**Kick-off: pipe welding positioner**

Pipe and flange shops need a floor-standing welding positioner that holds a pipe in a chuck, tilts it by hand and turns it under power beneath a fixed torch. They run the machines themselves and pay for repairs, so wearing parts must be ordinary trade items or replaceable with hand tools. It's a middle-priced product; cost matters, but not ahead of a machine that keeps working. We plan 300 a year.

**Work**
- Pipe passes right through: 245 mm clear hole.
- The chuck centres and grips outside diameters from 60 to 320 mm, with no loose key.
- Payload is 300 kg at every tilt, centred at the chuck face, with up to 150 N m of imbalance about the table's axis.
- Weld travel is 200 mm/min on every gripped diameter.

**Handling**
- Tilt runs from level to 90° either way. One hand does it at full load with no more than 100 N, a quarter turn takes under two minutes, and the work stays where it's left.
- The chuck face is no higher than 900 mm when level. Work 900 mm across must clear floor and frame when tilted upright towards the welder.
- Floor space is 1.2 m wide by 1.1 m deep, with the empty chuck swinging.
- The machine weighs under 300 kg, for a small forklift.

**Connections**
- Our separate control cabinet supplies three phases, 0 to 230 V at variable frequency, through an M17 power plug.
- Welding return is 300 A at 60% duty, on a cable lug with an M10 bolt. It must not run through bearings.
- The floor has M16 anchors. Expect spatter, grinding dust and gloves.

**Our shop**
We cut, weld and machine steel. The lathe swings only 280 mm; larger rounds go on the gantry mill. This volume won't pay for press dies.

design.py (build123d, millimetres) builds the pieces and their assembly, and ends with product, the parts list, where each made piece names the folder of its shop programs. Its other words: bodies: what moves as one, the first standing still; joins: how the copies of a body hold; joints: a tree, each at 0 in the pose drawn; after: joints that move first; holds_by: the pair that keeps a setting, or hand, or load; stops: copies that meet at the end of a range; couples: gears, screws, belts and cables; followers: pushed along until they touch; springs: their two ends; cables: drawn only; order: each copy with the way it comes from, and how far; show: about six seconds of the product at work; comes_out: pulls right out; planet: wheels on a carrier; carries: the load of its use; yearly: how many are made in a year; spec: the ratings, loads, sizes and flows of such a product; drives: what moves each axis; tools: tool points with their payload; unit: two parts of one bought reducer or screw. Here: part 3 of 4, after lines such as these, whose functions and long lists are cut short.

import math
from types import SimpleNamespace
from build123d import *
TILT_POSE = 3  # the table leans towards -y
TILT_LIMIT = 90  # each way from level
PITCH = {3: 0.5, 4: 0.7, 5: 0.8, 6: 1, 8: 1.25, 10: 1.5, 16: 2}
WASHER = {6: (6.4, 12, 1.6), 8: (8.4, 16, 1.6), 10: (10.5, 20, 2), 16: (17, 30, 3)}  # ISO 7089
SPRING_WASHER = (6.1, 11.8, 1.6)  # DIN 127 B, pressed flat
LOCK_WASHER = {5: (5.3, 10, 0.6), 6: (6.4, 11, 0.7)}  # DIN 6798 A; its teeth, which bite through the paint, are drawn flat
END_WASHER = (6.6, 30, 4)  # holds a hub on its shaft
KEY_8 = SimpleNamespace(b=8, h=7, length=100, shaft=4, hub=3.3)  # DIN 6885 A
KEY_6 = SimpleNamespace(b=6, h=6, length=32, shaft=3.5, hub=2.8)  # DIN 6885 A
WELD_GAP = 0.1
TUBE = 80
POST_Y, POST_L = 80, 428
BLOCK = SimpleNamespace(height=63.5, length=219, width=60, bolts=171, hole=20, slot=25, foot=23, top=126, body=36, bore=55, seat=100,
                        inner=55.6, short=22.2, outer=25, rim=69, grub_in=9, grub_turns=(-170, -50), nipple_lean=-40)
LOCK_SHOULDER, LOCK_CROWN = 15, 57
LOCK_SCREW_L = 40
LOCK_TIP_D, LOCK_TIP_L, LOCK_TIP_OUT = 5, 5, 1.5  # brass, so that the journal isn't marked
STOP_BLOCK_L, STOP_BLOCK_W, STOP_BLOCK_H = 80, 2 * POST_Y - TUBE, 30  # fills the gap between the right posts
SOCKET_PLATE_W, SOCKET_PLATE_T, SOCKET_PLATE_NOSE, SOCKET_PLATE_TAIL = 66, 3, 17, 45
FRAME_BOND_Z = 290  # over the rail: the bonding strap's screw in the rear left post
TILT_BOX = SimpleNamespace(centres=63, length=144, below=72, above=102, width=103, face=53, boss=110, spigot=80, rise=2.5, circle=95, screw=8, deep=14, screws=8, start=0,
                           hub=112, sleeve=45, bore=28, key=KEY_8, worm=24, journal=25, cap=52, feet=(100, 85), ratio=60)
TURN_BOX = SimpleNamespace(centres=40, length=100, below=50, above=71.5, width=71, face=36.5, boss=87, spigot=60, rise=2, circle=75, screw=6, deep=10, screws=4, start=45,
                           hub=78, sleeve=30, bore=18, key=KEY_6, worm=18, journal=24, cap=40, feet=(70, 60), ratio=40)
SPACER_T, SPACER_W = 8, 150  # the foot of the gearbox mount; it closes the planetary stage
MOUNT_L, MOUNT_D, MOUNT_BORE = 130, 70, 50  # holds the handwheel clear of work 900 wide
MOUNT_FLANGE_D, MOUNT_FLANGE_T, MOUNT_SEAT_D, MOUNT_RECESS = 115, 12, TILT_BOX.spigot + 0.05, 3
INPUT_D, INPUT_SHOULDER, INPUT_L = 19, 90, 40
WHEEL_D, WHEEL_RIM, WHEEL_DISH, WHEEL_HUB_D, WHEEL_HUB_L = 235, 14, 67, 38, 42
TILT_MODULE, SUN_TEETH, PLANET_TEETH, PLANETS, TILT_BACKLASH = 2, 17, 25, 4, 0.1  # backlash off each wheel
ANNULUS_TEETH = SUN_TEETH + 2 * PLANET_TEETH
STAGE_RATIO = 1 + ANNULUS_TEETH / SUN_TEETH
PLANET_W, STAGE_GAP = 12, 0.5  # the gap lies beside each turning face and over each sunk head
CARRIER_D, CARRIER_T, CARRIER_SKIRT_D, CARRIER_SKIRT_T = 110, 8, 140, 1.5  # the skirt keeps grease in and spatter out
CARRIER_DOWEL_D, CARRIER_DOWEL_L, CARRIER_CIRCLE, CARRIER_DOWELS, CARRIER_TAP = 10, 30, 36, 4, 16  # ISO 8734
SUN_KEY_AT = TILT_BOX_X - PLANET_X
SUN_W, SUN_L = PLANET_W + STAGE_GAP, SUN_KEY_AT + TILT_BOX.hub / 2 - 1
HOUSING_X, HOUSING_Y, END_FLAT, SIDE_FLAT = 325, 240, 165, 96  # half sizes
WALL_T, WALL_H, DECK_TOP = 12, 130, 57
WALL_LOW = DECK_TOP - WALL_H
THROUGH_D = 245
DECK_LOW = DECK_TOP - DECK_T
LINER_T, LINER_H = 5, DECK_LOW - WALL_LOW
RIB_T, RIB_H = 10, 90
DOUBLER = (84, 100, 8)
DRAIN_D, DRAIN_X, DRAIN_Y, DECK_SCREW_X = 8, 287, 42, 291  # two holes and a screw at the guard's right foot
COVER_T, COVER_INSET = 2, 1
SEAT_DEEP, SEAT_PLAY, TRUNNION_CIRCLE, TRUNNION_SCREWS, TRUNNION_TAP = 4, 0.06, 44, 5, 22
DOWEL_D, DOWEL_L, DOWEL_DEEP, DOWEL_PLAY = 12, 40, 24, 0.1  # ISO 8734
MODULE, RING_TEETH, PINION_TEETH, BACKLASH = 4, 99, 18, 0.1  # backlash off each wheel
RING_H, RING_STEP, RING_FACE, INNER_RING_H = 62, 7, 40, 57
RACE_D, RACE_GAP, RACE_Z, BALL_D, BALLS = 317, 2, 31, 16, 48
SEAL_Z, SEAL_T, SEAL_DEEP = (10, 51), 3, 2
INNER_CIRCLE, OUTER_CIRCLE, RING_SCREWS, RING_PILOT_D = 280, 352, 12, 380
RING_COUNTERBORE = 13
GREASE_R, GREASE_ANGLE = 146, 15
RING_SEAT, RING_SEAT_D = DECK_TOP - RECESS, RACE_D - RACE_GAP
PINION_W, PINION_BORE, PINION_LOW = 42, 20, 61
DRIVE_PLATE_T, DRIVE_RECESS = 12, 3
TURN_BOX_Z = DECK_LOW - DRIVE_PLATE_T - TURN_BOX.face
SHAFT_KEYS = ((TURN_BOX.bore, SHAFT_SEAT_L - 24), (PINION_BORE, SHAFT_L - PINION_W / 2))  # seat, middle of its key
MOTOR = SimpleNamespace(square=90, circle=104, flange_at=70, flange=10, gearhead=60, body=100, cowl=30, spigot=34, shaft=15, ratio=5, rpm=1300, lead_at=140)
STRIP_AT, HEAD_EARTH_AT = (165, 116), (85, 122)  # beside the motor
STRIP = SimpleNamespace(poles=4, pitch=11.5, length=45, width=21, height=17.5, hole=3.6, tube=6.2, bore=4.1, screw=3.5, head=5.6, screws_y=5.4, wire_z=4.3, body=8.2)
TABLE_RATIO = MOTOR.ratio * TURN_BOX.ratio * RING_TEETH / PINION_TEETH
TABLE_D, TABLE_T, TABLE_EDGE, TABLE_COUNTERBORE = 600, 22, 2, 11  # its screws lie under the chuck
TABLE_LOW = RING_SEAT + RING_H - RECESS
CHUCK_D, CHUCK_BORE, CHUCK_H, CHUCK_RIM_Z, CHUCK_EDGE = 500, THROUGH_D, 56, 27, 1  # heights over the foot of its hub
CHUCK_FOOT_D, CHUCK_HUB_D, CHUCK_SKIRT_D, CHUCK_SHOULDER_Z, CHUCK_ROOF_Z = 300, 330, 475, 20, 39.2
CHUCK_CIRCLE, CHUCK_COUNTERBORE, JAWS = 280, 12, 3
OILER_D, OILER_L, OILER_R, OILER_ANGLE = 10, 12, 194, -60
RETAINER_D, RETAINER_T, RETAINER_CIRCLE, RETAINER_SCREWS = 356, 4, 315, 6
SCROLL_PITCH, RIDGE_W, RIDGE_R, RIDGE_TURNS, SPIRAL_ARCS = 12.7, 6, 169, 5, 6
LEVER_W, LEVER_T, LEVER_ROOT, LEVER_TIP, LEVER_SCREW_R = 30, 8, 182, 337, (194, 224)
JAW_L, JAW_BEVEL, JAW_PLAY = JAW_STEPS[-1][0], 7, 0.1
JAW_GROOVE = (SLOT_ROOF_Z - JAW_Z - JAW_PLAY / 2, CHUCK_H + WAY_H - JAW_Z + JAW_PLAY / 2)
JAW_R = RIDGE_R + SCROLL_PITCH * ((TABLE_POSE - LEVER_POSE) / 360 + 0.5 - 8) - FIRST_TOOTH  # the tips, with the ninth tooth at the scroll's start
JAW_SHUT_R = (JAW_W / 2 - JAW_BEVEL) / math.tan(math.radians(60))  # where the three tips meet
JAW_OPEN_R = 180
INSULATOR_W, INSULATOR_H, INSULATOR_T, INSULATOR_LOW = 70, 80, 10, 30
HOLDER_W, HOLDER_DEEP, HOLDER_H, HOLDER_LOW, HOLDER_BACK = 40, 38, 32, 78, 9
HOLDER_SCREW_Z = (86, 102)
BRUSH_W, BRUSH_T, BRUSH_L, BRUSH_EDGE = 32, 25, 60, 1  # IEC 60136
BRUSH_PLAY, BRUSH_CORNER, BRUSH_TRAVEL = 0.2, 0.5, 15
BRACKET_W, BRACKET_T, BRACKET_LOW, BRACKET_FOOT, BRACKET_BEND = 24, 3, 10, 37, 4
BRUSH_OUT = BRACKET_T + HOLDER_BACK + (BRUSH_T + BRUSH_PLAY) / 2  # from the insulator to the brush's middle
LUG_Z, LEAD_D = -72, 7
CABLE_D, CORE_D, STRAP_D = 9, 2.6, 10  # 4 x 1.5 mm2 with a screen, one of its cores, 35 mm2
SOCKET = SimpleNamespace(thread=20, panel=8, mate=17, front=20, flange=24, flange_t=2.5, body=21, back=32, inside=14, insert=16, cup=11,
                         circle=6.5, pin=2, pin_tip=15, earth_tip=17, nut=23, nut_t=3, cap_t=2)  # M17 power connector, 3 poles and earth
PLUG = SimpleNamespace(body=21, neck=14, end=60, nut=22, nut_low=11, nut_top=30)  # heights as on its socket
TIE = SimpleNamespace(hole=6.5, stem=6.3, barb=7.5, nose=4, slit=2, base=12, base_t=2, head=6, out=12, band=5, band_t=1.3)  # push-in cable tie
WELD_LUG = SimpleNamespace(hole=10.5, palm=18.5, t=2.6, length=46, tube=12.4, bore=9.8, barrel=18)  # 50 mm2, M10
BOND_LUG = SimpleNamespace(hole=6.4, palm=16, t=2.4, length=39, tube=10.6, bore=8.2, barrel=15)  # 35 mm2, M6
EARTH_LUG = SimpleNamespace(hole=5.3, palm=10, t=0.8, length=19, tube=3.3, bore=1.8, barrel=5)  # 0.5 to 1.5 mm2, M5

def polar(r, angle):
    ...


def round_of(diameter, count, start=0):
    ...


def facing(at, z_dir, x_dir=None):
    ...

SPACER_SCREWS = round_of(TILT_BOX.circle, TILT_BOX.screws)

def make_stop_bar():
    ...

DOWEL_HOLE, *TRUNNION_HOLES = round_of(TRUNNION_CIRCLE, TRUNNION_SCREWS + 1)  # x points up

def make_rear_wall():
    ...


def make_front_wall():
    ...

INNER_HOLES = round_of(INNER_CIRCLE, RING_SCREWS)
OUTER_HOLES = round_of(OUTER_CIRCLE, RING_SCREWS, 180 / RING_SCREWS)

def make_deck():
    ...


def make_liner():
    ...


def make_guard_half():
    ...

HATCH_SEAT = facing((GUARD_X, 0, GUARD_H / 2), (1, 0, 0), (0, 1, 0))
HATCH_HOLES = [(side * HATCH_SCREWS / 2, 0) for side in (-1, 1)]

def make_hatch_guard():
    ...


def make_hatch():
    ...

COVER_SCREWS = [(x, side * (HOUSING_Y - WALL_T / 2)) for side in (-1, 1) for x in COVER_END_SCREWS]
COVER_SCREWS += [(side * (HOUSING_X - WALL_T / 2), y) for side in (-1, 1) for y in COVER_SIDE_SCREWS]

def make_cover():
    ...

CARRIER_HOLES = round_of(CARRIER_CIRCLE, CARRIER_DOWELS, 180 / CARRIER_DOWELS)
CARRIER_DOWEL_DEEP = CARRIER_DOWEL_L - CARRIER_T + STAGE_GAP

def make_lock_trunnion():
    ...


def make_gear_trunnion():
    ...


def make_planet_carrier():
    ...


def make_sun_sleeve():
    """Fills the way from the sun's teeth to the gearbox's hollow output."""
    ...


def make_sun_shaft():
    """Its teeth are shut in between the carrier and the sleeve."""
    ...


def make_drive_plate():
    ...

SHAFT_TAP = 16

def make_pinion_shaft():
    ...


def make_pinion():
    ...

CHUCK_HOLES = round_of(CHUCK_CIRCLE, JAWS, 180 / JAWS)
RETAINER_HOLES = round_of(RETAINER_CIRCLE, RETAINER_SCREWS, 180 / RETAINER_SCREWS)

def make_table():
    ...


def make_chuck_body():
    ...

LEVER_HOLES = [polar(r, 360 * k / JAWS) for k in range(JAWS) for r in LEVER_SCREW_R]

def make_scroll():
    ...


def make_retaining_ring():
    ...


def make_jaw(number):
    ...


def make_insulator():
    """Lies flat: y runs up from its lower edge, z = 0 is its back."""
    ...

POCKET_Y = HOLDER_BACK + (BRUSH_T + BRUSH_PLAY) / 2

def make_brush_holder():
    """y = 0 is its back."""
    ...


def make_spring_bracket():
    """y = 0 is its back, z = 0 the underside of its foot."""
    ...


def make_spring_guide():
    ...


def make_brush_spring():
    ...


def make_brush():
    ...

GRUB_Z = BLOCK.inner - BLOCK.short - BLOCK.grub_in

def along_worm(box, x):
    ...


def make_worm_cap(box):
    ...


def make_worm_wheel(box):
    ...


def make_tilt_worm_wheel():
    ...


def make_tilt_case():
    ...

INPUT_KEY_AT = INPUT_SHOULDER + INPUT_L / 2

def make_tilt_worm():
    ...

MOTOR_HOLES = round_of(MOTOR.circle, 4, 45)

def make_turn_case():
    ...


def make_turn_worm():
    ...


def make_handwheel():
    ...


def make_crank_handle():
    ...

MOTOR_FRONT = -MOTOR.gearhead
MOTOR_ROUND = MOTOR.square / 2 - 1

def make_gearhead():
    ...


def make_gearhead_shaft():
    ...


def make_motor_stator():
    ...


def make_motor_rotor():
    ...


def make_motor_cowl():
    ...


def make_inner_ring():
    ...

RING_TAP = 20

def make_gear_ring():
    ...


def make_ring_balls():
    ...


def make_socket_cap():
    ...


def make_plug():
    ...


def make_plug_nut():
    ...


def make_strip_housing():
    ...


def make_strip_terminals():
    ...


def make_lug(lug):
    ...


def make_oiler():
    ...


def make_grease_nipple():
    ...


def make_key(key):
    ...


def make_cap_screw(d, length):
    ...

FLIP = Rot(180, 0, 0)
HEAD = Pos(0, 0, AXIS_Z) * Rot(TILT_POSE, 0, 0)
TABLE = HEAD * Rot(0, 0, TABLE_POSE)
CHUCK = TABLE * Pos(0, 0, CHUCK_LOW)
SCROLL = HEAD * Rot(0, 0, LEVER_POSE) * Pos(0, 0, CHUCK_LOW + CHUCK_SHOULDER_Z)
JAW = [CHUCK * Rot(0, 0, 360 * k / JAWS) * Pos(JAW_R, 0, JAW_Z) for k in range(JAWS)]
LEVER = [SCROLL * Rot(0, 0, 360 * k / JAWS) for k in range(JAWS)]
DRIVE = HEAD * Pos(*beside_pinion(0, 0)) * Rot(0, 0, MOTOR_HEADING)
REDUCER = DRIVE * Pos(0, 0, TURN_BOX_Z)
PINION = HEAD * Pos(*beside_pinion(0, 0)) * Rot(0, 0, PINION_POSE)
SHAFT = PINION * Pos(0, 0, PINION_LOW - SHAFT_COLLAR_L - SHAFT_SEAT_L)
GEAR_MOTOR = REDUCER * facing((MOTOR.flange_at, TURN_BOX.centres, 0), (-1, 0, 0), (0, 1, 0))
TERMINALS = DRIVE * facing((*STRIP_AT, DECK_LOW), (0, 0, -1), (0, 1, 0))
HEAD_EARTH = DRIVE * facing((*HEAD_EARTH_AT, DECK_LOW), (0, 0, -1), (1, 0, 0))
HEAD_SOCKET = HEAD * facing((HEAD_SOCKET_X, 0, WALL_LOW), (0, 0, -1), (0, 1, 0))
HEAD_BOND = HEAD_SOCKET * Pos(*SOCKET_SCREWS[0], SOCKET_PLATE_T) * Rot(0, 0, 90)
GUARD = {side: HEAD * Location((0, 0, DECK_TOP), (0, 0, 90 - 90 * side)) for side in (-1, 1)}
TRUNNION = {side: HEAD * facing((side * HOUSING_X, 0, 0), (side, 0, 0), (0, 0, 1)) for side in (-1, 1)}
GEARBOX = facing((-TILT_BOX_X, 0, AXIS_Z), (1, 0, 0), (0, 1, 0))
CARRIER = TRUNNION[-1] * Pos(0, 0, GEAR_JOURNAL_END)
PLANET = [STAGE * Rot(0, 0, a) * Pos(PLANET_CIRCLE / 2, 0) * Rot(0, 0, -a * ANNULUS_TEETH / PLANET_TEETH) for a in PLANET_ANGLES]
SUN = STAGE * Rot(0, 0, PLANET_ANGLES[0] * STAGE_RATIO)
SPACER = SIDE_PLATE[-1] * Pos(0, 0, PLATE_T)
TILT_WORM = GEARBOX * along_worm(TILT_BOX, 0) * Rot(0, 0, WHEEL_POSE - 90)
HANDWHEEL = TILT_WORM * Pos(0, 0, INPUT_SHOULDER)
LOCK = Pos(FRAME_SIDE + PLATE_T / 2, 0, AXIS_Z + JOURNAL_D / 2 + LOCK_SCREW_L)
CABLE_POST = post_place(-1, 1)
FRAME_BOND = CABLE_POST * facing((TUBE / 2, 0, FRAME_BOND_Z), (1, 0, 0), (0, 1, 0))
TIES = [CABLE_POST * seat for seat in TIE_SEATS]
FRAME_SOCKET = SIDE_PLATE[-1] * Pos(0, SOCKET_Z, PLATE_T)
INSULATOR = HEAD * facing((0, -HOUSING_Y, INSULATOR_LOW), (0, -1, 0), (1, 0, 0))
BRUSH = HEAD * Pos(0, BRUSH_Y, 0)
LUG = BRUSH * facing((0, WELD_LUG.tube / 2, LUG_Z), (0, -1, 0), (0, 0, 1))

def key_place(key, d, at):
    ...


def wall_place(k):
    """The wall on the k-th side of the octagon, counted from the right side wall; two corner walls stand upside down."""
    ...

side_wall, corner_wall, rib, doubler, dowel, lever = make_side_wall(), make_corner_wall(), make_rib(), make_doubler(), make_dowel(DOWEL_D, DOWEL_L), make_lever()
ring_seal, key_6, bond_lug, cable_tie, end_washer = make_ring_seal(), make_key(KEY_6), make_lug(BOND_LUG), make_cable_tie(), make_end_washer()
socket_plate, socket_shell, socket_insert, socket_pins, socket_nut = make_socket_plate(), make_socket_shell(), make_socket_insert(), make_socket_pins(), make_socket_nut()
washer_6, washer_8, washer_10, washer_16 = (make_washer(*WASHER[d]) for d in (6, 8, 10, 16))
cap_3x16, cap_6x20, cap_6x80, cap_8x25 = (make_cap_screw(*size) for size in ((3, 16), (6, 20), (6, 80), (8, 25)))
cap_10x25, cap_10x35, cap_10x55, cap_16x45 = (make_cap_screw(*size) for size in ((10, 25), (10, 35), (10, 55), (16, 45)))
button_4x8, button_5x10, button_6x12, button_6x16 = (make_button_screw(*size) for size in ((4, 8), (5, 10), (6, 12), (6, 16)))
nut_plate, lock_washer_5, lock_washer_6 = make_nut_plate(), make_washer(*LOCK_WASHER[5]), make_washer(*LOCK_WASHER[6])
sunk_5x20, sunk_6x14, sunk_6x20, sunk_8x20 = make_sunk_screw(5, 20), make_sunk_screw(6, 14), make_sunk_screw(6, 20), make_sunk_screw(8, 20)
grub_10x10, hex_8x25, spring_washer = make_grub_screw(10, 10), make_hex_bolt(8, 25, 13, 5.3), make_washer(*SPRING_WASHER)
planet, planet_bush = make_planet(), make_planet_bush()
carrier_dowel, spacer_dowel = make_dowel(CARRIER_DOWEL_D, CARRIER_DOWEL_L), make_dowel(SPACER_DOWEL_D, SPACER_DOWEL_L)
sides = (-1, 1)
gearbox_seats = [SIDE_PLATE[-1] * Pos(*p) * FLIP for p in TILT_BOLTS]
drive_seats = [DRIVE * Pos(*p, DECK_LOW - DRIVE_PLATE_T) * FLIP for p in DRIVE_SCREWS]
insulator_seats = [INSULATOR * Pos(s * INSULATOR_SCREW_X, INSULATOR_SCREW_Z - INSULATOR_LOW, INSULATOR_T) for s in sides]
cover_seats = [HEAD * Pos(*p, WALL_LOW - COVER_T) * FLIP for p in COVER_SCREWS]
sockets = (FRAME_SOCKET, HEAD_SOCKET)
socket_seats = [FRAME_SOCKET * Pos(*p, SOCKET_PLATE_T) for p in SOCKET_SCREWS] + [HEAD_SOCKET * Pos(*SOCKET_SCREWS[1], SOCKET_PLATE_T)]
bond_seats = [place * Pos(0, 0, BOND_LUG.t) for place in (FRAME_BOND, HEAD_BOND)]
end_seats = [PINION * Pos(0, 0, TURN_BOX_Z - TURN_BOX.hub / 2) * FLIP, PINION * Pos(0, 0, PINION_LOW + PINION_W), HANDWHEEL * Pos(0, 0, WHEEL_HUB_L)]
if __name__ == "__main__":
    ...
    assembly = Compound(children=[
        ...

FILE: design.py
        *[SPACER * Pos(*p, SPACER_T + MOUNT_L - MOUNT_FLANGE_T) * FLIP * cap_8x25 for p in SPACER_SCREWS],  # Spacer screw
        GEARBOX * make_tilt_case(),  # Tilt gearbox case-1
        GEARBOX * along_worm(TILT_BOX, 1 - TILT_BOX.length / 2) * make_worm_cap(TILT_BOX),  # Tilt gearbox cap-1
        SUN * Pos(0, 0, SUN_KEY_AT) * make_tilt_worm_wheel(),  # Tilt worm wheel-1
        TILT_WORM * make_tilt_worm(),  # Tilt worm-1
        *[seat * washer_8 for seat in gearbox_seats],  # Gearbox washer
        *[seat * Pos(0, 0, WASHER[8][2]) * hex_8x25 for seat in gearbox_seats],  # Gearbox bolt
        TILT_WORM * key_place(KEY_6, INPUT_D, INPUT_KEY_AT) * key_6,  # Wheel key-1
        HANDWHEEL * make_handwheel(),  # Handwheel-1
        HANDWHEEL * Pos(*polar((WHEEL_D - WHEEL_RIM) / 2 - 8, 120), WHEEL_DISH + 11) * make_crank_handle(),  # Crank handle-1
        SUN * make_sun_shaft(),  # Sun shaft-1
        SUN * Pos(0, 0, SUN_W) * make_sun_sleeve(),  # Sun sleeve-1
        SUN * key_place(KEY_8, TILT_BOX.bore, SUN_KEY_AT) * make_key(KEY_8),  # Trunnion key-1
        *[place * planet for place in PLANET],  # Planet
        *[place * planet_bush for place in PLANET],  # Planet bush
        CARRIER * make_planet_carrier(),  # Planet carrier-1
        *[CARRIER * Pos(*p, -CARRIER_DOWEL_DEEP) * carrier_dowel for p in CARRIER_HOLES],  # Carrier dowel
        CARRIER * Pos(0, 0, CARRIER_T - STAGE_GAP) * sunk_8x20,  # Carrier screw-1

        HEAD * Pos(0, 0, DECK_LOW) * make_deck(),  # Deck-1
        *[wall_place(k) * side_wall for k in (4, 0)],  # Side wall
        *[wall_place(k) * corner_wall for k in (1, 3, 5, 7)],  # Corner wall
        wall_place(2) * make_rear_wall(),  # Rear wall-1
        wall_place(6) * make_front_wall(),  # Front wall-1
        HEAD * Pos(0, 0, WALL_LOW) * make_liner(),  # Liner-1
        *[HEAD * facing((s * RIB_T / 2, s * (THROUGH_D / 2 + LINER_T + WELD_GAP), DECK_LOW), (-s, 0, 0), (0, s, 0)) * rib for s in sides],  # Rib
        *[HEAD * facing((s * (HOUSING_X - WALL_T), 0, 0), (-s, 0, 0), (0, 0, 1)) * doubler for s in sides],  # Doubler
        GUARD[1] * make_guard_half(),  # Guard half-1
        GUARD[-1] * make_hatch_guard(),  # Hatch guard-1
        GUARD[-1] * HATCH_SEAT * make_hatch(),  # Hatch-1
        *[GUARD[-1] * HATCH_SEAT * Pos(*p, COVER_T) * button_4x8 for p in HATCH_HOLES],  # Hatch screw
        HEAD * Pos(DECK_SCREW_X, 0, DECK_TOP) * button_5x10,  # Deck screw-1
        TRUNNION[-1] * make_gear_trunnion(),  # Gear trunnion-1
        TRUNNION[1] * make_lock_trunnion(),  # Lock trunnion-1
        *[TRUNNION[s] * Pos(*DOWEL_HOLE, DOWEL_DEEP - DOWEL_L - SEAT_DEEP) * dowel for s in sides],  # Trunnion dowel
        *[TRUNNION[s] * Pos(*p, -WALL_T - DOUBLER[2]) * FLIP * cap_10x35 for s in sides for p in TRUNNION_HOLES],  # Trunnion screw

        HEAD * Pos(HOUSING_X, 0, STOP_BLOCK_W / 2) * make_stop_bar(),  # Stop bar-1
        HEAD * Pos(0, 0, WALL_LOW - COVER_T) * make_cover(),  # Cover-1
        *[seat * lock_washer_6 for seat in cover_seats],  # Cover washer
        *[seat * Pos(0, 0, LOCK_WASHER[6][2]) * button_6x12 for seat in cover_seats],  # Cover screw

        HEAD * Pos(0, 0, RING_SEAT) * make_inner_ring(),  # Slewing inner ring-1
        TABLE * Pos(0, 0, RING_SEAT) * make_gear_ring(),  # Slewing gear ring-1
        HEAD * Pos(0, 0, RING_SEAT + RACE_Z) * make_ring_balls(),  # Slewing balls-1
        *[HEAD * Pos(0, 0, RING_SEAT + z) * ring_seal for z in SEAL_Z],  # Slewing seal
        *[HEAD * Pos(*p, RING_SEAT + INNER_RING_H - RING_COUNTERBORE) * cap_10x55 for p in INNER_HOLES],  # Ring screw
        HEAD * Pos(*polar(GREASE_R, GREASE_ANGLE), DECK_LOW) * FLIP * make_grease_nipple(),  # Grease nipple-1

        DRIVE * Pos(0, 0, DECK_LOW - DRIVE_PLATE_T) * make_drive_plate(),  # Drive plate-1
        *[seat * washer_8 for seat in drive_seats],  # Drive washer
        *[seat * Pos(0, 0, WASHER[8][2]) * cap_8x25 for seat in drive_seats],  # Drive screw
        REDUCER * make_turn_case(),  # Reducer case-1
        REDUCER * along_worm(TURN_BOX, 1 - TURN_BOX.length / 2) * make_worm_cap(TURN_BOX),  # Reducer cap-1
        PINION * Pos(0, 0, TURN_BOX_Z) * make_worm_wheel(TURN_BOX),  # Reducer wheel-1
        REDUCER * along_worm(TURN_BOX, 0) * make_turn_worm(),  # Reducer worm-1
        *[DRIVE * Pos(*p, DECK_LOW) * sunk_6x20 for p in round_of(TURN_BOX.circle, TURN_BOX.screws, TURN_BOX.start)],  # Reducer screw
        GEAR_MOTOR * make_gearhead(),  # Gearhead-1
        GEAR_MOTOR * make_gearhead_shaft(),  # Gearhead shaft-1
        GEAR_MOTOR * make_motor_stator(),  # Motor stator-1
        GEAR_MOTOR * make_motor_rotor(),  # Motor rotor-1
        GEAR_MOTOR * make_motor_cowl(),  # Motor cowl-1
        *[GEAR_MOTOR * Pos(*p, MOTOR_FRONT - MOTOR.flange) * FLIP * cap_6x80 for p in MOTOR_HOLES],  # Motor screw
        SHAFT * make_pinion_shaft(),  # Pinion shaft-1
        *[SHAFT * key_place(KEY_6, d, at) * key_6 for d, at in SHAFT_KEYS],  # Shaft key
        PINION * Pos(0, 0, PINION_LOW) * make_pinion(),  # Pinion-1
        *[seat * end_washer for seat in end_seats],  # End washer
        *[seat * Pos(0, 0, END_WASHER[2]) * spring_washer for seat in end_seats],  # Spring washer
        *[seat * Pos(0, 0, END_WASHER[2] + SPRING_WASHER[2]) * button_6x16 for seat in end_seats[:2]],  # End screw
        end_seats[2] * Pos(0, 0, END_WASHER[2] + SPRING_WASHER[2]) * make_cap_screw(6, 16),  # Wheel screw-1

        TABLE * Pos(0, 0, TABLE_LOW) * make_table(),  # Table-1
        *[TABLE * Pos(*p, TABLE_LOW + TABLE_T - TABLE_COUNTERBORE) * cap_10x25 for p in OUTER_HOLES],  # Table screw
        CHUCK * make_chuck_body(),  # Chuck body-1
        *[CHUCK * Pos(*p, CHUCK_H - CHUCK_COUNTERBORE) * cap_10x55 for p in CHUCK_HOLES],  # Chuck screw
        CHUCK * Pos(*polar(OILER_R, OILER_ANGLE), CHUCK_H) * make_oiler(),  # Oiler-1
        CHUCK * Pos(0, 0, CHUCK_SHOULDER_Z - RETAINER_T) * make_retaining_ring(),  # Retaining ring-1
        *[CHUCK * Pos(*p, CHUCK_SHOULDER_Z - RETAINER_T) * FLIP * button_6x12 for p in RETAINER_HOLES],  # Retainer screw
        SCROLL * make_scroll(),  # Scroll-1
        *[place * Pos(LEVER_ROOT, 0, -LEVER_T) * lever for place in LEVER],  # Lever
        *[SCROLL * Pos(*p, -LEVER_T) * FLIP * sunk_6x14 for p in LEVER_HOLES],  # Lever screw
        JAW[0] * make_jaw(1),  # First jaw-1
        JAW[1] * make_jaw(2),  # Second jaw-1
        JAW[2] * make_jaw(3),  # Third jaw-1

        INSULATOR * make_insulator(),  # Insulator-1
        *[seat * washer_6 for seat in insulator_seats],  # Insulator washer
        *[seat * Pos(0, 0, WASHER[6][2]) * cap_6x20 for seat in insulator_seats],  # Insulator screw
        BRUSH * Pos(0, BRUSH_OUT, BRACKET_LOW) * make_spring_bracket(),  # Spring bracket-1
        BRUSH * Pos(0, POCKET_Y, HOLDER_LOW) * make_brush_holder(),  # Brush holder-1
        *[INSULATOR * Pos(0, z - INSULATOR_LOW) * FLIP * sunk_5x20 for z in HOLDER_SCREW_Z],  # Holder screw
        BRUSH * Pos(0, 0, BRACKET_LOW + BRACKET_T) * make_spring_guide(),  # Spring guide-1
        BRUSH * Pos(0, 0, BRACKET_LOW) * FLIP * button_5x10,  # Guide screw-1
        BRUSH * Pos(0, 0, BRACKET_LOW + BRACKET_T) * make_brush_spring(),  # Brush spring-1
        BRUSH * Pos(0, 0, TABLE_LOW - BRUSH_L) * make_brush(),  # Brush-1
        LUG * make_lug(WELD_LUG),  # Return lug-1

        TERMINALS * make_strip_housing(),  # Terminal strip-1
        TERMINALS * make_strip_terminals(),  # Strip terminals-1
        *[TERMINALS * Pos(s * STRIP.pitch, 0, STRIP.body) * cap_3x16 for s in sides],  # Strip screw
        HEAD_EARTH * make_lug(EARTH_LUG),  # Earth lug-1
        HEAD_EARTH * Pos(0, 0, EARTH_LUG.t) * lock_washer_5,  # Earth washer-1
        HEAD_EARTH * Pos(0, 0, EARTH_LUG.t + LOCK_WASHER[5][2]) * button_5x10,  # Earth screw-1
        *[place * socket_plate for place in sockets],  # Socket plate
        *[seat * lock_washer_6 for seat in socket_seats],  # Socket washer
        *[seat * Pos(0, 0, LOCK_WASHER[6][2]) * button_6x16 for seat in socket_seats],  # Socket screw
        *[place * socket_shell for place in sockets],  # Socket shell
        *[place * socket_insert for place in sockets],  # Socket insert
        *[place * socket_pins for place in sockets],  # Socket pins
        *[place * socket_nut for place in sockets],  # Socket nut
        FRAME_SOCKET * make_socket_cap(),  # Socket cap-1
        HEAD_SOCKET * make_plug(),  # Plug-1
        HEAD_SOCKET * make_plug_nut(),  # Plug nut-1
        *[place * bond_lug for place in (FRAME_BOND, HEAD_BOND)],  # Bond lug
        *[seat * lock_washer_6 for seat in bond_seats],  # Bond washer
        *[seat * Pos(0, 0, LOCK_WASHER[6][2]) * button_6x16 for seat in bond_seats],  # Bond screw
        *[place * cable_tie for place in TIES],  # Cable tie
    ])


# ================================================================ product
def at(place, x=0, y=0, z=0):
    return [round(v, 4) for v in (place * Pos(x, y, z)).position]


def way(place, x=0, y=0, z=1):
    return [round(v, 7) for v in (place * Pos(x, y, z)).position - place.position]


def many(name, count, first=1):
    return [f"{name}-{k}" for k in range(first, first + count)]


def one(*names):
    return [f"{name}-1" for name in names]


def made(name, material, finish, **more):
    return {name: {"folder": name.lower().replace(" ", "_"), "material": material, "finish": finish, **more}}


def part(name, bought, material, finish, grams, threads=(), **more):
    return {name: {"bought": bought, "material": material, "finish": finish, "grams": grams, **({"threads": list(threads)} if threads else {}), **more}}


def standard(name, size, finish="zinc steel"):
    return {name: {"bought": size, "finish": finish}}


def thread(d, place, depth, male=False, pitch=None):
    """A thread that runs down from a place in its piece."""
    return {"male": male, "d": d, "pitch": pitch or PITCH[d], "from": at(place), "to": at(place, z=-depth)}


def face_threads(box):
    return [thread(box.screw, Pos(x, y, box.face), box.deep) for x, y in round_of(box.circle, box.screws, box.start)]


def put(copies, direction=None, travel=60):
    return {"put": [copies] if isinstance(copies, str) else copies, **({"from": direction, "travel": travel} if direction else {})}


def through(body, place, point, direction=None):
    return [body, at(place, *point), *([way(place, *direction)] if direction else [])]


def wire(d, finish, *points):
    return {"d": d, "finish": finish, "through": list(points)}


# Seats, threads, earth points, the chuck's slots and the brush's track under the table are masked, and stay bare
BLUE, YELLOW, GREEN, BLACK = "#3d8fe6 paint", "#f7cb2d paint", "#377c5d paint", "blackened steel"
S235, S355, DC01, C45, ALLOY = "mild steel S235", "structural steel S355", "steel DC01", "steel C45", "alloy steel 42CrMo4"  # the last is bought quenched and tempered to 30 HRC
UCP211 = "UCP211 plummer block ball bearing unit, 55 bore, with capped grease nipple"
NMRV063 = "worm gearbox NRV063, 60 to 1, self-locking, aluminium-bronze wheel, bore 28"
NMRV040 = "worm reducer NMRV040, 40 to 1, self-locking, 45 N m, bore 18"
GEARED = "induction motor 60 W, 3 x 230 V, 0.45 A, 1300 rpm, 90 frame, with 5 to 1 planetary gearbox and thermal cut-out"
SLEWING = "four-point ball slewing ring bearing 245 x 404 x 62, 99 outer teeth, module 4"  # a ring maker builds this size to order
CRANK = "three-spoke handwheel 235, bore 19, with crank handle"
M17_INLET = "M17 keyed power inlet socket with cable clamp, 3 pins and leading earth bonded to the shell, crimped, 630 V, 14 A, IP67"
M17_PLUG = "M17 keyed power cable plug, 3 poles and earth, crimped, 630 V, 14 A, IP67"
TIPPED = "socket cap screw M8 x 40 with brass tip"
STRIP_4 = "four-way screw terminal block, 450 V, 41 A"
SERRATED = "serrated lock washer DIN6798 A"
KEY_6X32 = "parallel key DIN6885 A 6 x 6 x 32, steel C45"

X, Y, Z = [1, 0, 0], [0, 1, 0], [0, 0, 1]
LEFT, BELOW = [-1, 0, 0], [0, 0, -1]
OVER, UNDER, AHEAD = way(HEAD), way(HEAD, z=-1), way(HEAD, 0, -1, 0)
WALLS = ["Side wall-2", "Corner wall-1", "Rear wall-1", "Corner wall-2", "Side wall-1", "Corner wall-3", "Front wall-1", "Corner wall-4"]
POSTS = {1: ["Post-1", "Cable post-1"], 2: ["Handed post-1", "Post-2"]}
CAPS = {1: "Post cap-1", 2: "Lock cap-1"}
TRUNNIONS = {1: "Gear trunnion-1", 2: "Lock trunnion-1"}
PLANET_NUMBERS = range(1, PLANETS + 1)
JAW_NAMES = one("First jaw", "Second jaw", "Third jaw")
TILT_RANGE = [-TILT_LIMIT - TILT_POSE, TILT_LIMIT - TILT_POSE]
JAW_RANGE = [JAW_SHUT_R - JAW_R, JAW_OPEN_R - JAW_R]
JAW_FEED = -SCROLL_PITCH / 360  # mm a degree of the scroll

# MAG fillet welds; the guard is stitched
WELDS = [(f"Foot pad-{2 * s - 1 + e}", f"Rail-{s}") for s in (1, 2) for e in (0, 1)]
WELDS += [(cross, rail) for cross in many("Cross member", 2) for rail in many("Rail", 2)]
WELDS += [(POSTS[s][e], other) for s in (1, 2) for e in (0, 1) for other in (f"Rail-{s}", CAPS[s], f"Gusset-{2 * s - 1 + e}", f"Nut plate-{2 * s - 1 + e}")]
WELDS += [(f"Gusset-{2 * s - 1 + e}", f"Rail-{s}") for s in (1, 2) for e in (0, 1)]
WELDS += [(wall, other) for k, wall in enumerate(WALLS) for other in ("Deck-1", WALLS[k - 1])]
WELDS += [(piece, "Deck-1") for piece in one("Liner", "Guard half", "Hatch guard") + many("Rib", 2)]
WELDS += [("Rib-1", "Front wall-1"), ("Rib-2", "Rear wall-1"), ("Rib-1", "Liner-1"), ("Rib-2", "Liner-1")]
WELDS += [(f"Doubler-{s}", f"Side wall-{s}") for s in (1, 2)]
WELDS += [("Stop block-1", post) for post in POSTS[2]] + [("Stop bar-1", "Side wall-2")]
WELDS += [("Mount tube-1", other) for other in one("Gearbox spacer", "Mount flange", "Crank guard")]
PRESSED = [("Oiler-1", "Chuck body-1"), *[(f"Trunnion dowel-{s}", TRUNNIONS[s]) for s in (1, 2)]]
PRESSED += [(pin, "Gear trunnion-1") for pin in many("Carrier dowel", CARRIER_DOWELS)] + [(pin, "Gearbox spacer-1") for pin in many("Spacer dowel", 2)]
PRESSED += [(f"Planet bush-{k}", f"Planet-{k}") for k in PLANET_NUMBERS] + [(pin, "Lock cap-1") for pin in many("Lock dowel", 2)]

PLUG_THREAD = thread(SOCKET.mate, Pos(0, 0, SOCKET.front), SOCKET.front - PLUG.nut_low, False, 1)
POLE_X = [(k - 1.5) * STRIP.pitch for k in range(STRIP.poles)]
CORES = ["brown rubber", "black rubber", "grey rubber", "green rubber"]
LUG_MOUTH, BOND_MOUTH = ((lug.length - lug.palm / 2, 0, lug.tube / 2) for lug in (EARTH_LUG, BOND_LUG))
SHEATH_END = (STRIP_AT[0] - 50, STRIP_AT[1] - 2, DECK_LOW - 30)
# Both loops hang free under the housing, and give the tilt its slack
LOOP = [(-285, 50, -170), (-220, 65, -195), (-190, 20, -205), (-235, 0, -205)]
STRAP_LOOP = [(-250, -25, -85), (-185, -30, -120), (-180, -35, -175), (-260, -35, -170)]

product = {
    "name": "Through-hole welding positioner",
    "yearly": 300,
    "pieces": {
        **made("Rail", S235, BLUE), **made("Foot pad", S235, BLUE), **made("Cross member", S235, BLUE),
        **made("Post", S235, BLUE), **made("Handed post", S235, BLUE), **made("Cable post", S235, BLUE),
        **made("Nut plate", S235, "steel"), **made("Post cap", S235, BLUE), **made("Lock cap", S235, BLUE), **made("Gusset", S235, BLUE),
        **made("Gearbox plate", ALLOY, BLUE), **made("Gearbox spacer", S235, BLUE), **made("Mount tube", S235, BLUE), **made("Mount flange", S235, BLUE), **made("Crank guard", S235, BLUE), **made("Lock plate", S355, BLUE), **made("Socket plate", DC01, "zinc steel"),
        **made("Deck", S235, YELLOW), **made("Side wall", S235, YELLOW), **made("Corner wall", S235, YELLOW),
        **made("Rear wall", S235, YELLOW), **made("Front wall", S235, YELLOW), **made("Liner", S235, YELLOW),
        **made("Rib", S235, YELLOW), **made("Doubler", S235, YELLOW), **made("Guard half", S235, YELLOW), **made("Cover", DC01, YELLOW),
        **made("Hatch guard", S235, YELLOW), **made("Hatch", DC01, YELLOW),
        **made("Gear trunnion", ALLOY, BLACK), **made("Lock trunnion", ALLOY, BLACK), **made("Stop bar", S355, YELLOW), **made("Stop block", S235, BLUE),
        **made("Sun shaft", ALLOY, BLACK), **made("Sun sleeve", S235, BLACK), **made("Planet", ALLOY, BLACK), **made("Planet carrier", C45, BLUE),
        **made("Drive plate", S235, "zinc steel"), **made("End washer", S235, "zinc steel"), **made("Pinion shaft", ALLOY, BLACK), **made("Pinion", C45, BLACK),
        **made("Table", S235, BLACK), **made("Chuck body", "cast iron", GREEN, inside="cast iron"), **made("Scroll", ALLOY, BLACK),
        **made("Retaining ring", S235, BLACK), **made("Lever", S355, BLACK),
        **made("First jaw", C45, BLACK), **made("Second jaw", C45, BLACK), **made("Third jaw", C45, BLACK),
        **made("Insulator", "phenolic laminate", "#c99a52 plastic"), **made("Brush holder", "brass C360", "nickel"),
        **made("Spring bracket", "stainless steel 304", "stainless steel"), **made("Spring guide", "brass C360", "brass"),
        **made("Brush spring", "stainless steel 304", "stainless steel"),

        **part("Pillow block", UCP211, "cast iron", "#4a5f4c paint", 2500),
        **part("Pillow outer ring", UCP211, "bearing steel 100Cr6 with rubber seals", "bright steel", 600),
        **part("Pillow inner ring", UCP211, "bearing steel 100Cr6", "bright steel", 510,
               [thread(10, facing((*polar(BLOCK.rim / 2, a), GRUB_Z), polar(1, a)), (BLOCK.rim - BLOCK.bore) / 2) for a in BLOCK.grub_turns]),
        **part("Nipple cap", UCP211, "LDPE", "#2fc774 plastic", 1),
        **part("Tilt gearbox case", NMRV063, "aluminium", "#cfd0d4 paint", 3300, face_threads(TILT_BOX)),
        **part("Tilt gearbox cap", NMRV063, "rubber NBR", "black rubber", 20),
        **part("Tilt worm wheel", NMRV063, "aluminium bronze CuAl10Fe3 on a ductile iron hub", "bronze", 2200),
        **part("Tilt worm", NMRV063, "case-hardening steel 16MnCr5", "bright steel", 680, [thread(6, Pos(0, 0, INPUT_SHOULDER + INPUT_L), SHAFT_TAP)]),
        **part("Handwheel", CRANK, "cast iron", "chrome", 1800), **part("Crank handle", CRANK, "mild steel", "chrome", 170),
        **part("Slewing inner ring", SLEWING, "alloy steel 42CrMo4, races hardened and ground", "bright steel", 12400),
        **part("Slewing gear ring", SLEWING, "alloy steel 42CrMo4, races and teeth hardened", "steel", 16200, [thread(10, Pos(*p, RING_H), RING_TAP) for p in OUTER_HOLES]),
        **part("Slewing balls", SLEWING, "bearing steel 100Cr6", "bright steel", 810), **part("Slewing seal", SLEWING, "rubber NBR", "black rubber", 12),
        **part("Reducer case", NMRV040, "aluminium", "#cfd0d4 paint", 1300,
               face_threads(TURN_BOX) + [thread(6, along_worm(TURN_BOX, MOTOR.flange_at) * Pos(*p), MOTOR.flange) for p in MOTOR_HOLES]),
        **part("Reducer cap", NMRV040, "rubber NBR", "black rubber", 10),
        **part("Reducer wheel", NMRV040, "phosphor bronze", "bronze", 720),
        **part("Reducer worm", NMRV040, "case-hardening steel 16MnCr5", "bright steel", 270),
        **part("Gearhead", GEARED, "aluminium", "#9a9da1 paint", 1100), **part("Gearhead shaft", GEARED, C45, "bright steel", 400),
        **part("Motor stator", GEARED, "aluminium", "#9a9da1 paint", 1900), **part("Motor rotor", GEARED, C45, "steel", 950),
        **part("Motor cowl", GEARED, "mild steel", "black paint", 100),
        **part("Brush", "copper-graphite earth brush 25 x 32 x 60 with two 25 mm2 leads, 300 A", "copper", "#9c6f5c paint", 270),
        **part("Return lug", "50 mm2 welding cable lug, ring terminal M10", "copper, tinned", "tin", 16.5),
        **part("Earth lug", "M5 crimp ring terminal, 0.5 to 1.5 mm2, for the earth wire", "copper, tinned", "tin", 0.7),
        **part("Bond lug", "35 mm2 cable lug, ring terminal M6, for the earth strap", "copper, tinned", "tin", 12),
        **part("Cable tie", "push-in cable tie with arrowhead, for a 6.5 mm hole in a 5 mm wall", "pa6", "black plastic", 1),
        **part("Terminal strip", STRIP_4, "pa6", "white plastic", 8), **part("Strip terminals", STRIP_4, "brass", "brass", 14),
        **part("Socket shell", M17_INLET, "zinc alloy, nickel plated", "nickel", 60,
               [thread(SOCKET.thread, Pos(0, 0, SOCKET.panel), SOCKET.panel, True, 1), thread(SOCKET.mate, Pos(0, 0, SOCKET.front), SOCKET.front - SOCKET.panel, True, 1)]),
        **part("Socket insert", M17_INLET, "pa66 V0", "black plastic", 5), **part("Socket pins", M17_INLET, "brass, gold plated", "brass", 3.3),
        **part("Socket nut", M17_INLET, "brass, nickel plated", "nickel", 3.6, [thread(SOCKET.thread, Pos(0, 0, SOCKET_PLATE_T + SOCKET.nut_t), SOCKET.nut_t, False, 1)]),
        **part("Socket cap", "M17 x 1 screw-on dust cap, on the inlet until the control box is plugged in", "pa66 V0", "black plastic", 2.5, [PLUG_THREAD]),
        **part("Plug", M17_PLUG, "pa66 V0", "black plastic", 16),
        **part("Plug nut", M17_PLUG, "brass, nickel plated", "nickel", 28, [PLUG_THREAD]),
        **part("Lock screw", TIPPED, "steel 8.8", BLACK, 20, [thread(8, Pos(), LOCK_SCREW_L - LOCK_TIP_OUT, True)]), **part("Lock tip", TIPPED, "brass", "brass", 0.8),
        **part("Oiler", "press-in ball oiler 10 x 12", "brass", "brass", 6),
        **part("Grease nipple", "straight M6 cone-head grease nipple", "zinc steel", "zinc steel", 3.1, [thread(6, Pos(), 5.5, True)]),
        **part("Trunnion key", "parallel key DIN6885 A 8 x 7 x 100, steel C45", C45, "bright steel", 43),
        **part("Wheel key", KEY_6X32, C45, "bright steel", 9), **part("Shaft key", KEY_6X32, C45, "bright steel", 9),
        **part("Spring washer", "spring lock washer DIN127 B M6", "spring steel", BLACK, 0.9),
        **part("Cover washer", f"{SERRATED} M6", "spring steel", "zinc steel", 0.35),
        **part("Socket washer", f"{SERRATED} M6", "spring steel", "zinc steel", 0.35), **part("Bond washer", f"{SERRATED} M6", "spring steel", "zinc steel", 0.35),
        **part("Earth washer", f"{SERRATED} M5", "spring steel", "zinc steel", 0.27),
        **part("Trunnion dowel", "hardened dowel pin 12 m6 x 40, steel, ISO 8734", "hardened steel, 60 HRC", "bright steel", 35.5),
        **part("Carrier dowel", "hardened dowel pin 10 m6 x 30, steel, ISO 8734", "hardened steel, 60 HRC", "bright steel", 18.5),
        **part("Spacer dowel", "hardened dowel pin 6 m6 x 20, steel, ISO 8734", "hardened steel, 60 HRC", "bright steel", 4.4),
        **part("Planet bush", "wrapped bronze bush 16 x 18 x 12, ISO 3547", "phosphor bronze", "bronze", 5.6),
        **part("Lock dowel", "hardened dowel pin 10 m6 x 40, steel, ISO 8734", "hardened steel, 60 HRC", "bright steel", 24.7),
        **standard("Plate washer", "ISO7089 M10"), **standard("Plate screw", "ISO4762 M10x35"), **standard("Trunnion screw", "ISO4762 M10x35", BLACK),
        **standard("Grub screw", "ISO4026 M10x10", BLACK), **standard("Block washer", "ISO7089 M16"), **standard("Block screw", "ISO4762 M16x45", BLACK),
        **standard("Gearbox washer", "ISO7089 M8"), **standard("Gearbox bolt", "ISO4017 M8x25"), **standard("Cover screw", "ISO7380 M6x12"),
        **standard("Spacer screw", "ISO4762 M8x25", BLACK), **standard("Carrier screw", "ISO10642 M8x20", BLACK),
        **standard("Ring screw", "ISO4762 M10x55", BLACK), **standard("Drive washer", "ISO7089 M8"), **standard("Drive screw", "ISO4762 M8x25"),
        **standard("Reducer screw", "ISO10642 M6x20"), **standard("Motor screw", "ISO4762 M6x80"), **standard("End screw", "ISO7380 M6x16", BLACK),
        **standard("Table screw", "ISO4762 M10x25", BLACK), **standard("Chuck screw", "ISO4762 M10x55", BLACK),
        **standard("Retainer screw", "ISO7380 M6x12", BLACK), **standard("Lever screw", "ISO10642 M6x14", BLACK),
        **standard("Insulator washer", "ISO7089 M6", BLACK), **standard("Insulator screw", "ISO4762 M6x20", BLACK), **standard("Holder screw", "ISO10642 M5x20"), **standard("Guide screw", "ISO7380 M5x10"),
        **standard("Strip screw", "ISO4762 M3x16"), **standard("Earth screw", "ISO7380 M5x10"), **standard("Socket screw", "ISO7380 M6x16"), **standard("Bond screw", "ISO7380 M6x16"),
        **standard("Wheel screw", "ISO4762 M6x16", BLACK), **standard("Hatch screw", "ISO7380 M4x8"), **standard("Deck screw", "ISO7380 M5x10"),
    },
    "bodies": {
        "frame": ["Rail-1"],
        # the slewing balls roll round at half the table's speed, and the return lug swings on the brush's leads
        "head": WALLS + one("Deck", "Liner", "Gear trunnion", "Lock trunnion", "Planet carrier", "Carrier screw", "Stop bar", "Cover", "Slewing inner ring", "Slewing balls",
                            "Grease nipple", "Drive plate", "Reducer case", "Reducer cap", "Gearhead", "Motor stator", "Motor cowl", "Insulator", "Spring bracket",
                            "Brush holder", "Spring guide", "Guide screw", "Brush spring", "Return lug", "Terminal strip", "Strip terminals", "Earth lug", "Earth washer", "Earth screw",
                            "Guard half", "Hatch guard", "Hatch", "Deck screw", "Plug", "Plug nut")
        + [f"{name}-2" for name in ("Socket plate", "Socket shell", "Socket insert", "Socket pins", "Socket nut", "Bond lug", "Bond washer", "Bond screw")] + ["Socket washer-3", "Socket screw-3"]
        + many("Trunnion dowel", 2) + many("Carrier dowel", CARRIER_DOWELS) + many("Trunnion screw", 2 * TRUNNION_SCREWS) + many("Hatch screw", 2)
        + many("Rib", 2) + many("Doubler", 2) + many("Pillow inner ring", 2) + many("Grub screw", 4) + many("Cover washer", len(COVER_SCREWS)) + many("Cover screw", len(COVER_SCREWS))
        + many("Slewing seal", 2) + many("Ring screw", RING_SCREWS) + many("Drive washer", 4) + many("Drive screw", 4) + many("Reducer screw", 4) + many("Motor screw", 4)
        + many("Insulator washer", 2) + many("Insulator screw", 2) + many("Holder screw", 2) + many("Strip screw", 2),
        "sun": one("Sun shaft", "Sun sleeve", "Trunnion key", "Tilt worm wheel"),
        **{f"planet {k}": [f"Planet-{k}", f"Planet bush-{k}"] for k in PLANET_NUMBERS},
        "handwheel": one("Tilt worm", "Wheel key", "Handwheel", "Crank handle", "Wheel screw") + ["End washer-3", "Spring washer-3"],  # the handle spins on its own pin
        "lock": one("Lock screw", "Lock tip"),
        "table": one("Table", "Slewing gear ring", "Chuck body", "Oiler", "Retaining ring") + many("Table screw", RING_SCREWS) + many("Chuck screw", JAWS) + many("Retainer screw", RETAINER_SCREWS),
        "pinion": one("Pinion", "Pinion shaft", "Reducer wheel") + many("Shaft key", 2) + many("End washer", 2) + many("Spring washer", 2) + many("End screw", 2),
        "worm": one("Reducer worm", "Gearhead shaft"),
        "rotor": ["Motor rotor-1"],
        "scroll": ["Scroll-1"] + many("Lever", JAWS) + many("Lever screw", len(LEVER_HOLES)),
        **{f"jaw {k + 1}": [name] for k, name in enumerate(JAW_NAMES)},
        "brush": ["Brush-1"],
    },
    "joins": [[a, b, "weld"] for a, b in WELDS] + [[a, b, "press"] for a, b in PRESSED] + [[tie, "Cable post-1", "snap"] for tie in many("Cable tie", 2)],
    "joints": [
        # The self-locking worm holds the tilt; the lock screw only takes the gears' backlash out of the head.
        {"name": "lock", "type": "screw", "on": "frame", "moves": "lock", "at": at(LOCK), "axis": Z, "pitch": PITCH[8], "range": [0, 360 * (LOCK_CROWN - BLOCK.bore / 2 + 1) / PITCH[8]], "comes_out": True},
        {"name": "tilt", "type": "hinge", "on": "frame", "moves": "head", "at": at(HEAD), "axis": X, "range": TILT_RANGE, "after": {"lock": 360},
         "holds_by": ["Tilt worm wheel-1", "Tilt worm-1"]},
        *[{"name": f"planet {k}", "type": "hinge", "on": "head", "moves": f"planet {k}", "at": at(PLANET[k - 1], z=PLANET_W / 2), "axis": X} for k in PLANET_NUMBERS],
        {"name": "sun", "type": "hinge", "on": "frame", "moves": "sun", "at": at(GEARBOX), "axis": X},
        {"name": "handwheel", "type": "hinge", "on": "frame", "moves": "handwheel", "at": at(TILT_WORM), "axis": Y},
        {"name": "rotation", "type": "hinge", "on": "head", "moves": "table", "at": at(HEAD, z=RING_SEAT + RACE_Z), "axis": OVER},
        {"name": "pinion", "type": "hinge", "on": "head", "moves": "pinion", "at": at(REDUCER), "axis": OVER},
        {"name": "worm", "type": "hinge", "on": "head", "moves": "worm", "at": at(GEAR_MOTOR), "axis": way(GEAR_MOTOR)},
        {"name": "rotor", "type": "hinge", "on": "head", "moves": "rotor", "at": at(GEAR_MOTOR, z=MOTOR_FRONT), "axis": way(GEAR_MOTOR)},
        {"name": "scroll", "type": "hinge", "on": "table", "moves": "scroll", "at": at(SCROLL), "axis": OVER, "range": [JAW_RANGE[1] / JAW_FEED, JAW_RANGE[0] / JAW_FEED]},
        # The scroll's lead angle is under 1 degree, so it holds the grip. Past their range the jaws wind out at the rim, and go back in as first, second, third.
        *[{"name": f"jaw {k + 1}", "type": "slide", "on": "table", "moves": f"jaw {k + 1}", "at": at(JAW[k], JAW_L / 2, 0, JAW_GROOVE[0]), "axis": way(JAW[k], 1, 0, 0),
           "range": JAW_RANGE, "comes_out": True} for k in range(JAWS)],
        {"name": "brush", "type": "slide", "on": "head", "moves": "brush", "at": at(BRUSH, z=HOLDER_LOW), "axis": OVER, "range": [-BRUSH_TRAVEL, 0]},  # pressed down so far for fitting; wear lets it rise as far
    ],
    "stops": [{"joint": "tilt", "at": end, "between": ["Stop bar-1", "Stop block-1"]} for end in TILT_RANGE]
    + [{"joint": "scroll", "at": JAW_RANGE[0] / JAW_FEED, "between": JAW_NAMES[:2]}, {"joint": "lock", "at": 0, "between": ["Lock tip-1", "Lock trunnion-1"]}],

    "couples": [
        *[{"follows": f"planet {k}", "drive": "tilt", "ratio": -ANNULUS_TEETH / PLANET_TEETH, "between": [f"Planet-{k}", "Gearbox plate-1"], "planet": True} for k in PLANET_NUMBERS],
        {"follows": "sun", "drive": "tilt", "ratio": STAGE_RATIO, "between": ["Sun shaft-1", "Planet-1"], "planet": True},
        {"follows": "handwheel", "drive": "sun", "ratio": TILT_BOX.ratio, "between": ["Tilt worm-1", "Tilt worm wheel-1"], "unit": True},
        {"follows": "pinion", "drive": "rotation", "ratio": -RING_TEETH / PINION_TEETH, "between": ["Pinion-1", "Slewing gear ring-1"]},
        {"follows": "worm", "drive": "pinion", "ratio": TURN_BOX.ratio, "between": ["Reducer worm-1", "Reducer wheel-1"], "unit": True},
        {"follows": "rotor", "drive": "worm", "ratio": MOTOR.ratio, "between": ["Motor rotor-1", "Gearhead shaft-1"], "unit": True},
        *[{"follows": f"jaw {k + 1}", "drive": "scroll", "ratio": JAW_FEED, "between": [name, "Scroll-1"]} for k, name in enumerate(JAW_NAMES)],
    ],
    "followers": [{"joint": "brush", "between": ["Brush-1", "Table-1"], "toward": 1}],
    "springs": [{"copy": "Brush spring-1", "from": ["head", at(BRUSH, z=BRACKET_LOW + BRACKET_T)], "to": ["brush", at(BRUSH, z=TABLE_LOW - BRUSH_L)]}],
    # The motor is matched to the reducer: its rated 0.44 N m x 5 x 0.95 x 40 x 0.54 gives the reducer's 45 N m, and x 5.5 x 0.95 the table's 235.
    # So whatever overloads the reducer trips the inverter, which gives 1.7 times that torque for 3 s at most. The tilt has no motor.
    "drives": [{"joint": "rotation", "by": ["Motor stator-1", "Motor rotor-1"], "rated": 235, "peak": 400, "speed": round(6 * MOTOR.rpm / TABLE_RATIO, 1)}],
    # 300 kg at every tilt, with its centre of gravity at the chuck's face
    "tools": [{"on": "Chuck body-1", "at": at(CHUCK, z=CHUCK_H), "payload_kg": 300}],
    # Motor supply: 3 x 0 to 230 V, 0.45 A (0.8 A peak), from the inverter in the separate control box, whose stop button drops the contactor ahead of it.
    #   The box's 6 A breaker and the inverter's overload trip, set to 0.45 A, protect it, and the motor has a thermal cut-out in its star point.
    #   Frame inlet > ready-made lead of 4 x 1.5 mm2 > plug > housing inlet > terminal strip > motor leads U, V, W. There is no brake, encoder or sensor; the fan is on the rotor.
    # Protective earth: each inlet's leading pin > its shell, its bare plate and the steel under it; and the fourth core > terminal strip > the deck's earth screw and the motor's fourth lead.
    #   Serrated washers bond the cover. The lead's screen joins the shells
    # Welding return: 300 A at 60% duty from the welder's work cable > return lug > two 25 mm2 leads > brush > table. The brush is insulated, so this way passes no bearing.
    #   The table itself is earthed through its bearing, so the work cable belongs on the lug. Should it touch the frame, a 35 mm2 strap from housing to frame spares the pillow blocks and the earth core.
    "cables": [
        wire(CABLE_D, "black rubber",
             through("frame", FRAME_SOCKET, (0, 0, -SOCKET.back), (0, 0, -1)), through("frame", TIES[0], (0, 0, TIE.out), (-1, 0, 0)),
             *[through("head", HEAD, point) for point in LOOP], through("head", HEAD_SOCKET, (0, 0, PLUG.end), (0, 0, -1))),
        wire(CABLE_D, "black rubber", through("head", HEAD_SOCKET, (0, 0, -SOCKET.back), (0, 0, -1)), through("head", DRIVE, SHEATH_END, (1, 0, 0))),
        *[wire(CORE_D, core, through("head", DRIVE, SHEATH_END, (1, 0, 0)), through("head", TERMINALS, (x, -STRIP.screws_y, STRIP.wire_z), (0, 1, 0))) for core, x in zip(CORES, POLE_X)],
        *[wire(2, core, through("head", TERMINALS, (x, STRIP.screws_y, STRIP.wire_z), (0, 1, 0)), through("head", GEAR_MOTOR, (MOTOR_ROUND + 8, 4 * k - 6, -MOTOR.lead_at), (-1, 0, 0)))
          for k, (core, x) in enumerate(zip(CORES, POLE_X))],
        wire(CORE_D, CORES[3], through("head", TERMINALS, (POLE_X[3], -STRIP.screws_y, STRIP.wire_z), (0, -1, 0)), through("head", HEAD_EARTH, LUG_MOUTH, (-1, 0, 0))),
        wire(STRAP_D, CORES[3], through("head", HEAD_BOND, BOND_MOUTH, (1, 0, 0)), *[through("head", HEAD, point) for point in STRAP_LOOP],
             through("frame", TIES[1], (0, 0, TIE.out), (1, 0, 0)), through("frame", CABLE_POST, (TUBE / 4, POST_Y, FRAME_BOND_Z + 15)),
             through("frame", FRAME_BOND, BOND_MOUTH, (-1, 0, 0))),
        *[wire(LEAD_D, "black rubber", through("brush", BRUSH, (side * (BRUSH_W - LEAD_D + 3) / 2, 0, TABLE_LOW - BRUSH_L), (0, 0, -1)),
               through("head", BRUSH, (side * (BRUSH_W + LEAD_D) / 2, 0, BRACKET_LOW + 10), (0, 0, -1)),
               through("head", BRUSH, (0, 0, LUG_Z + WELD_LUG.length - WELD_LUG.palm / 2 - 4), (0, 0, -1))) for side in (-1, 1)],
    ],
    # The screws of trunnions, carrier, spacer, slewing ring, drive, handwheel, table and chuck go in with thread-locking compound, and scroll and jaws with chuck grease
    # The planetary stage is packed with grease, and its bushes are sized after pressing.
    # Before the pillow blocks are tightened, a feeler centres the lock trunnion in its dowelled plate, and sets the carrier's skirt off the post cap.
    "order": [
        put("Rail-1"), put(many("Cross member", 2), X), put("Rail-2", X), put(many("Foot pad", 4), BELOW),
        put(POSTS[1] + POSTS[2], Z), put(many("Nut plate", 4), Z, 130), put(many("Gusset", 4), Z, 150), put("Stop block-1", X), put(one("Post cap", "Lock cap"), Z), put(many("Lock dowel", 2), X),
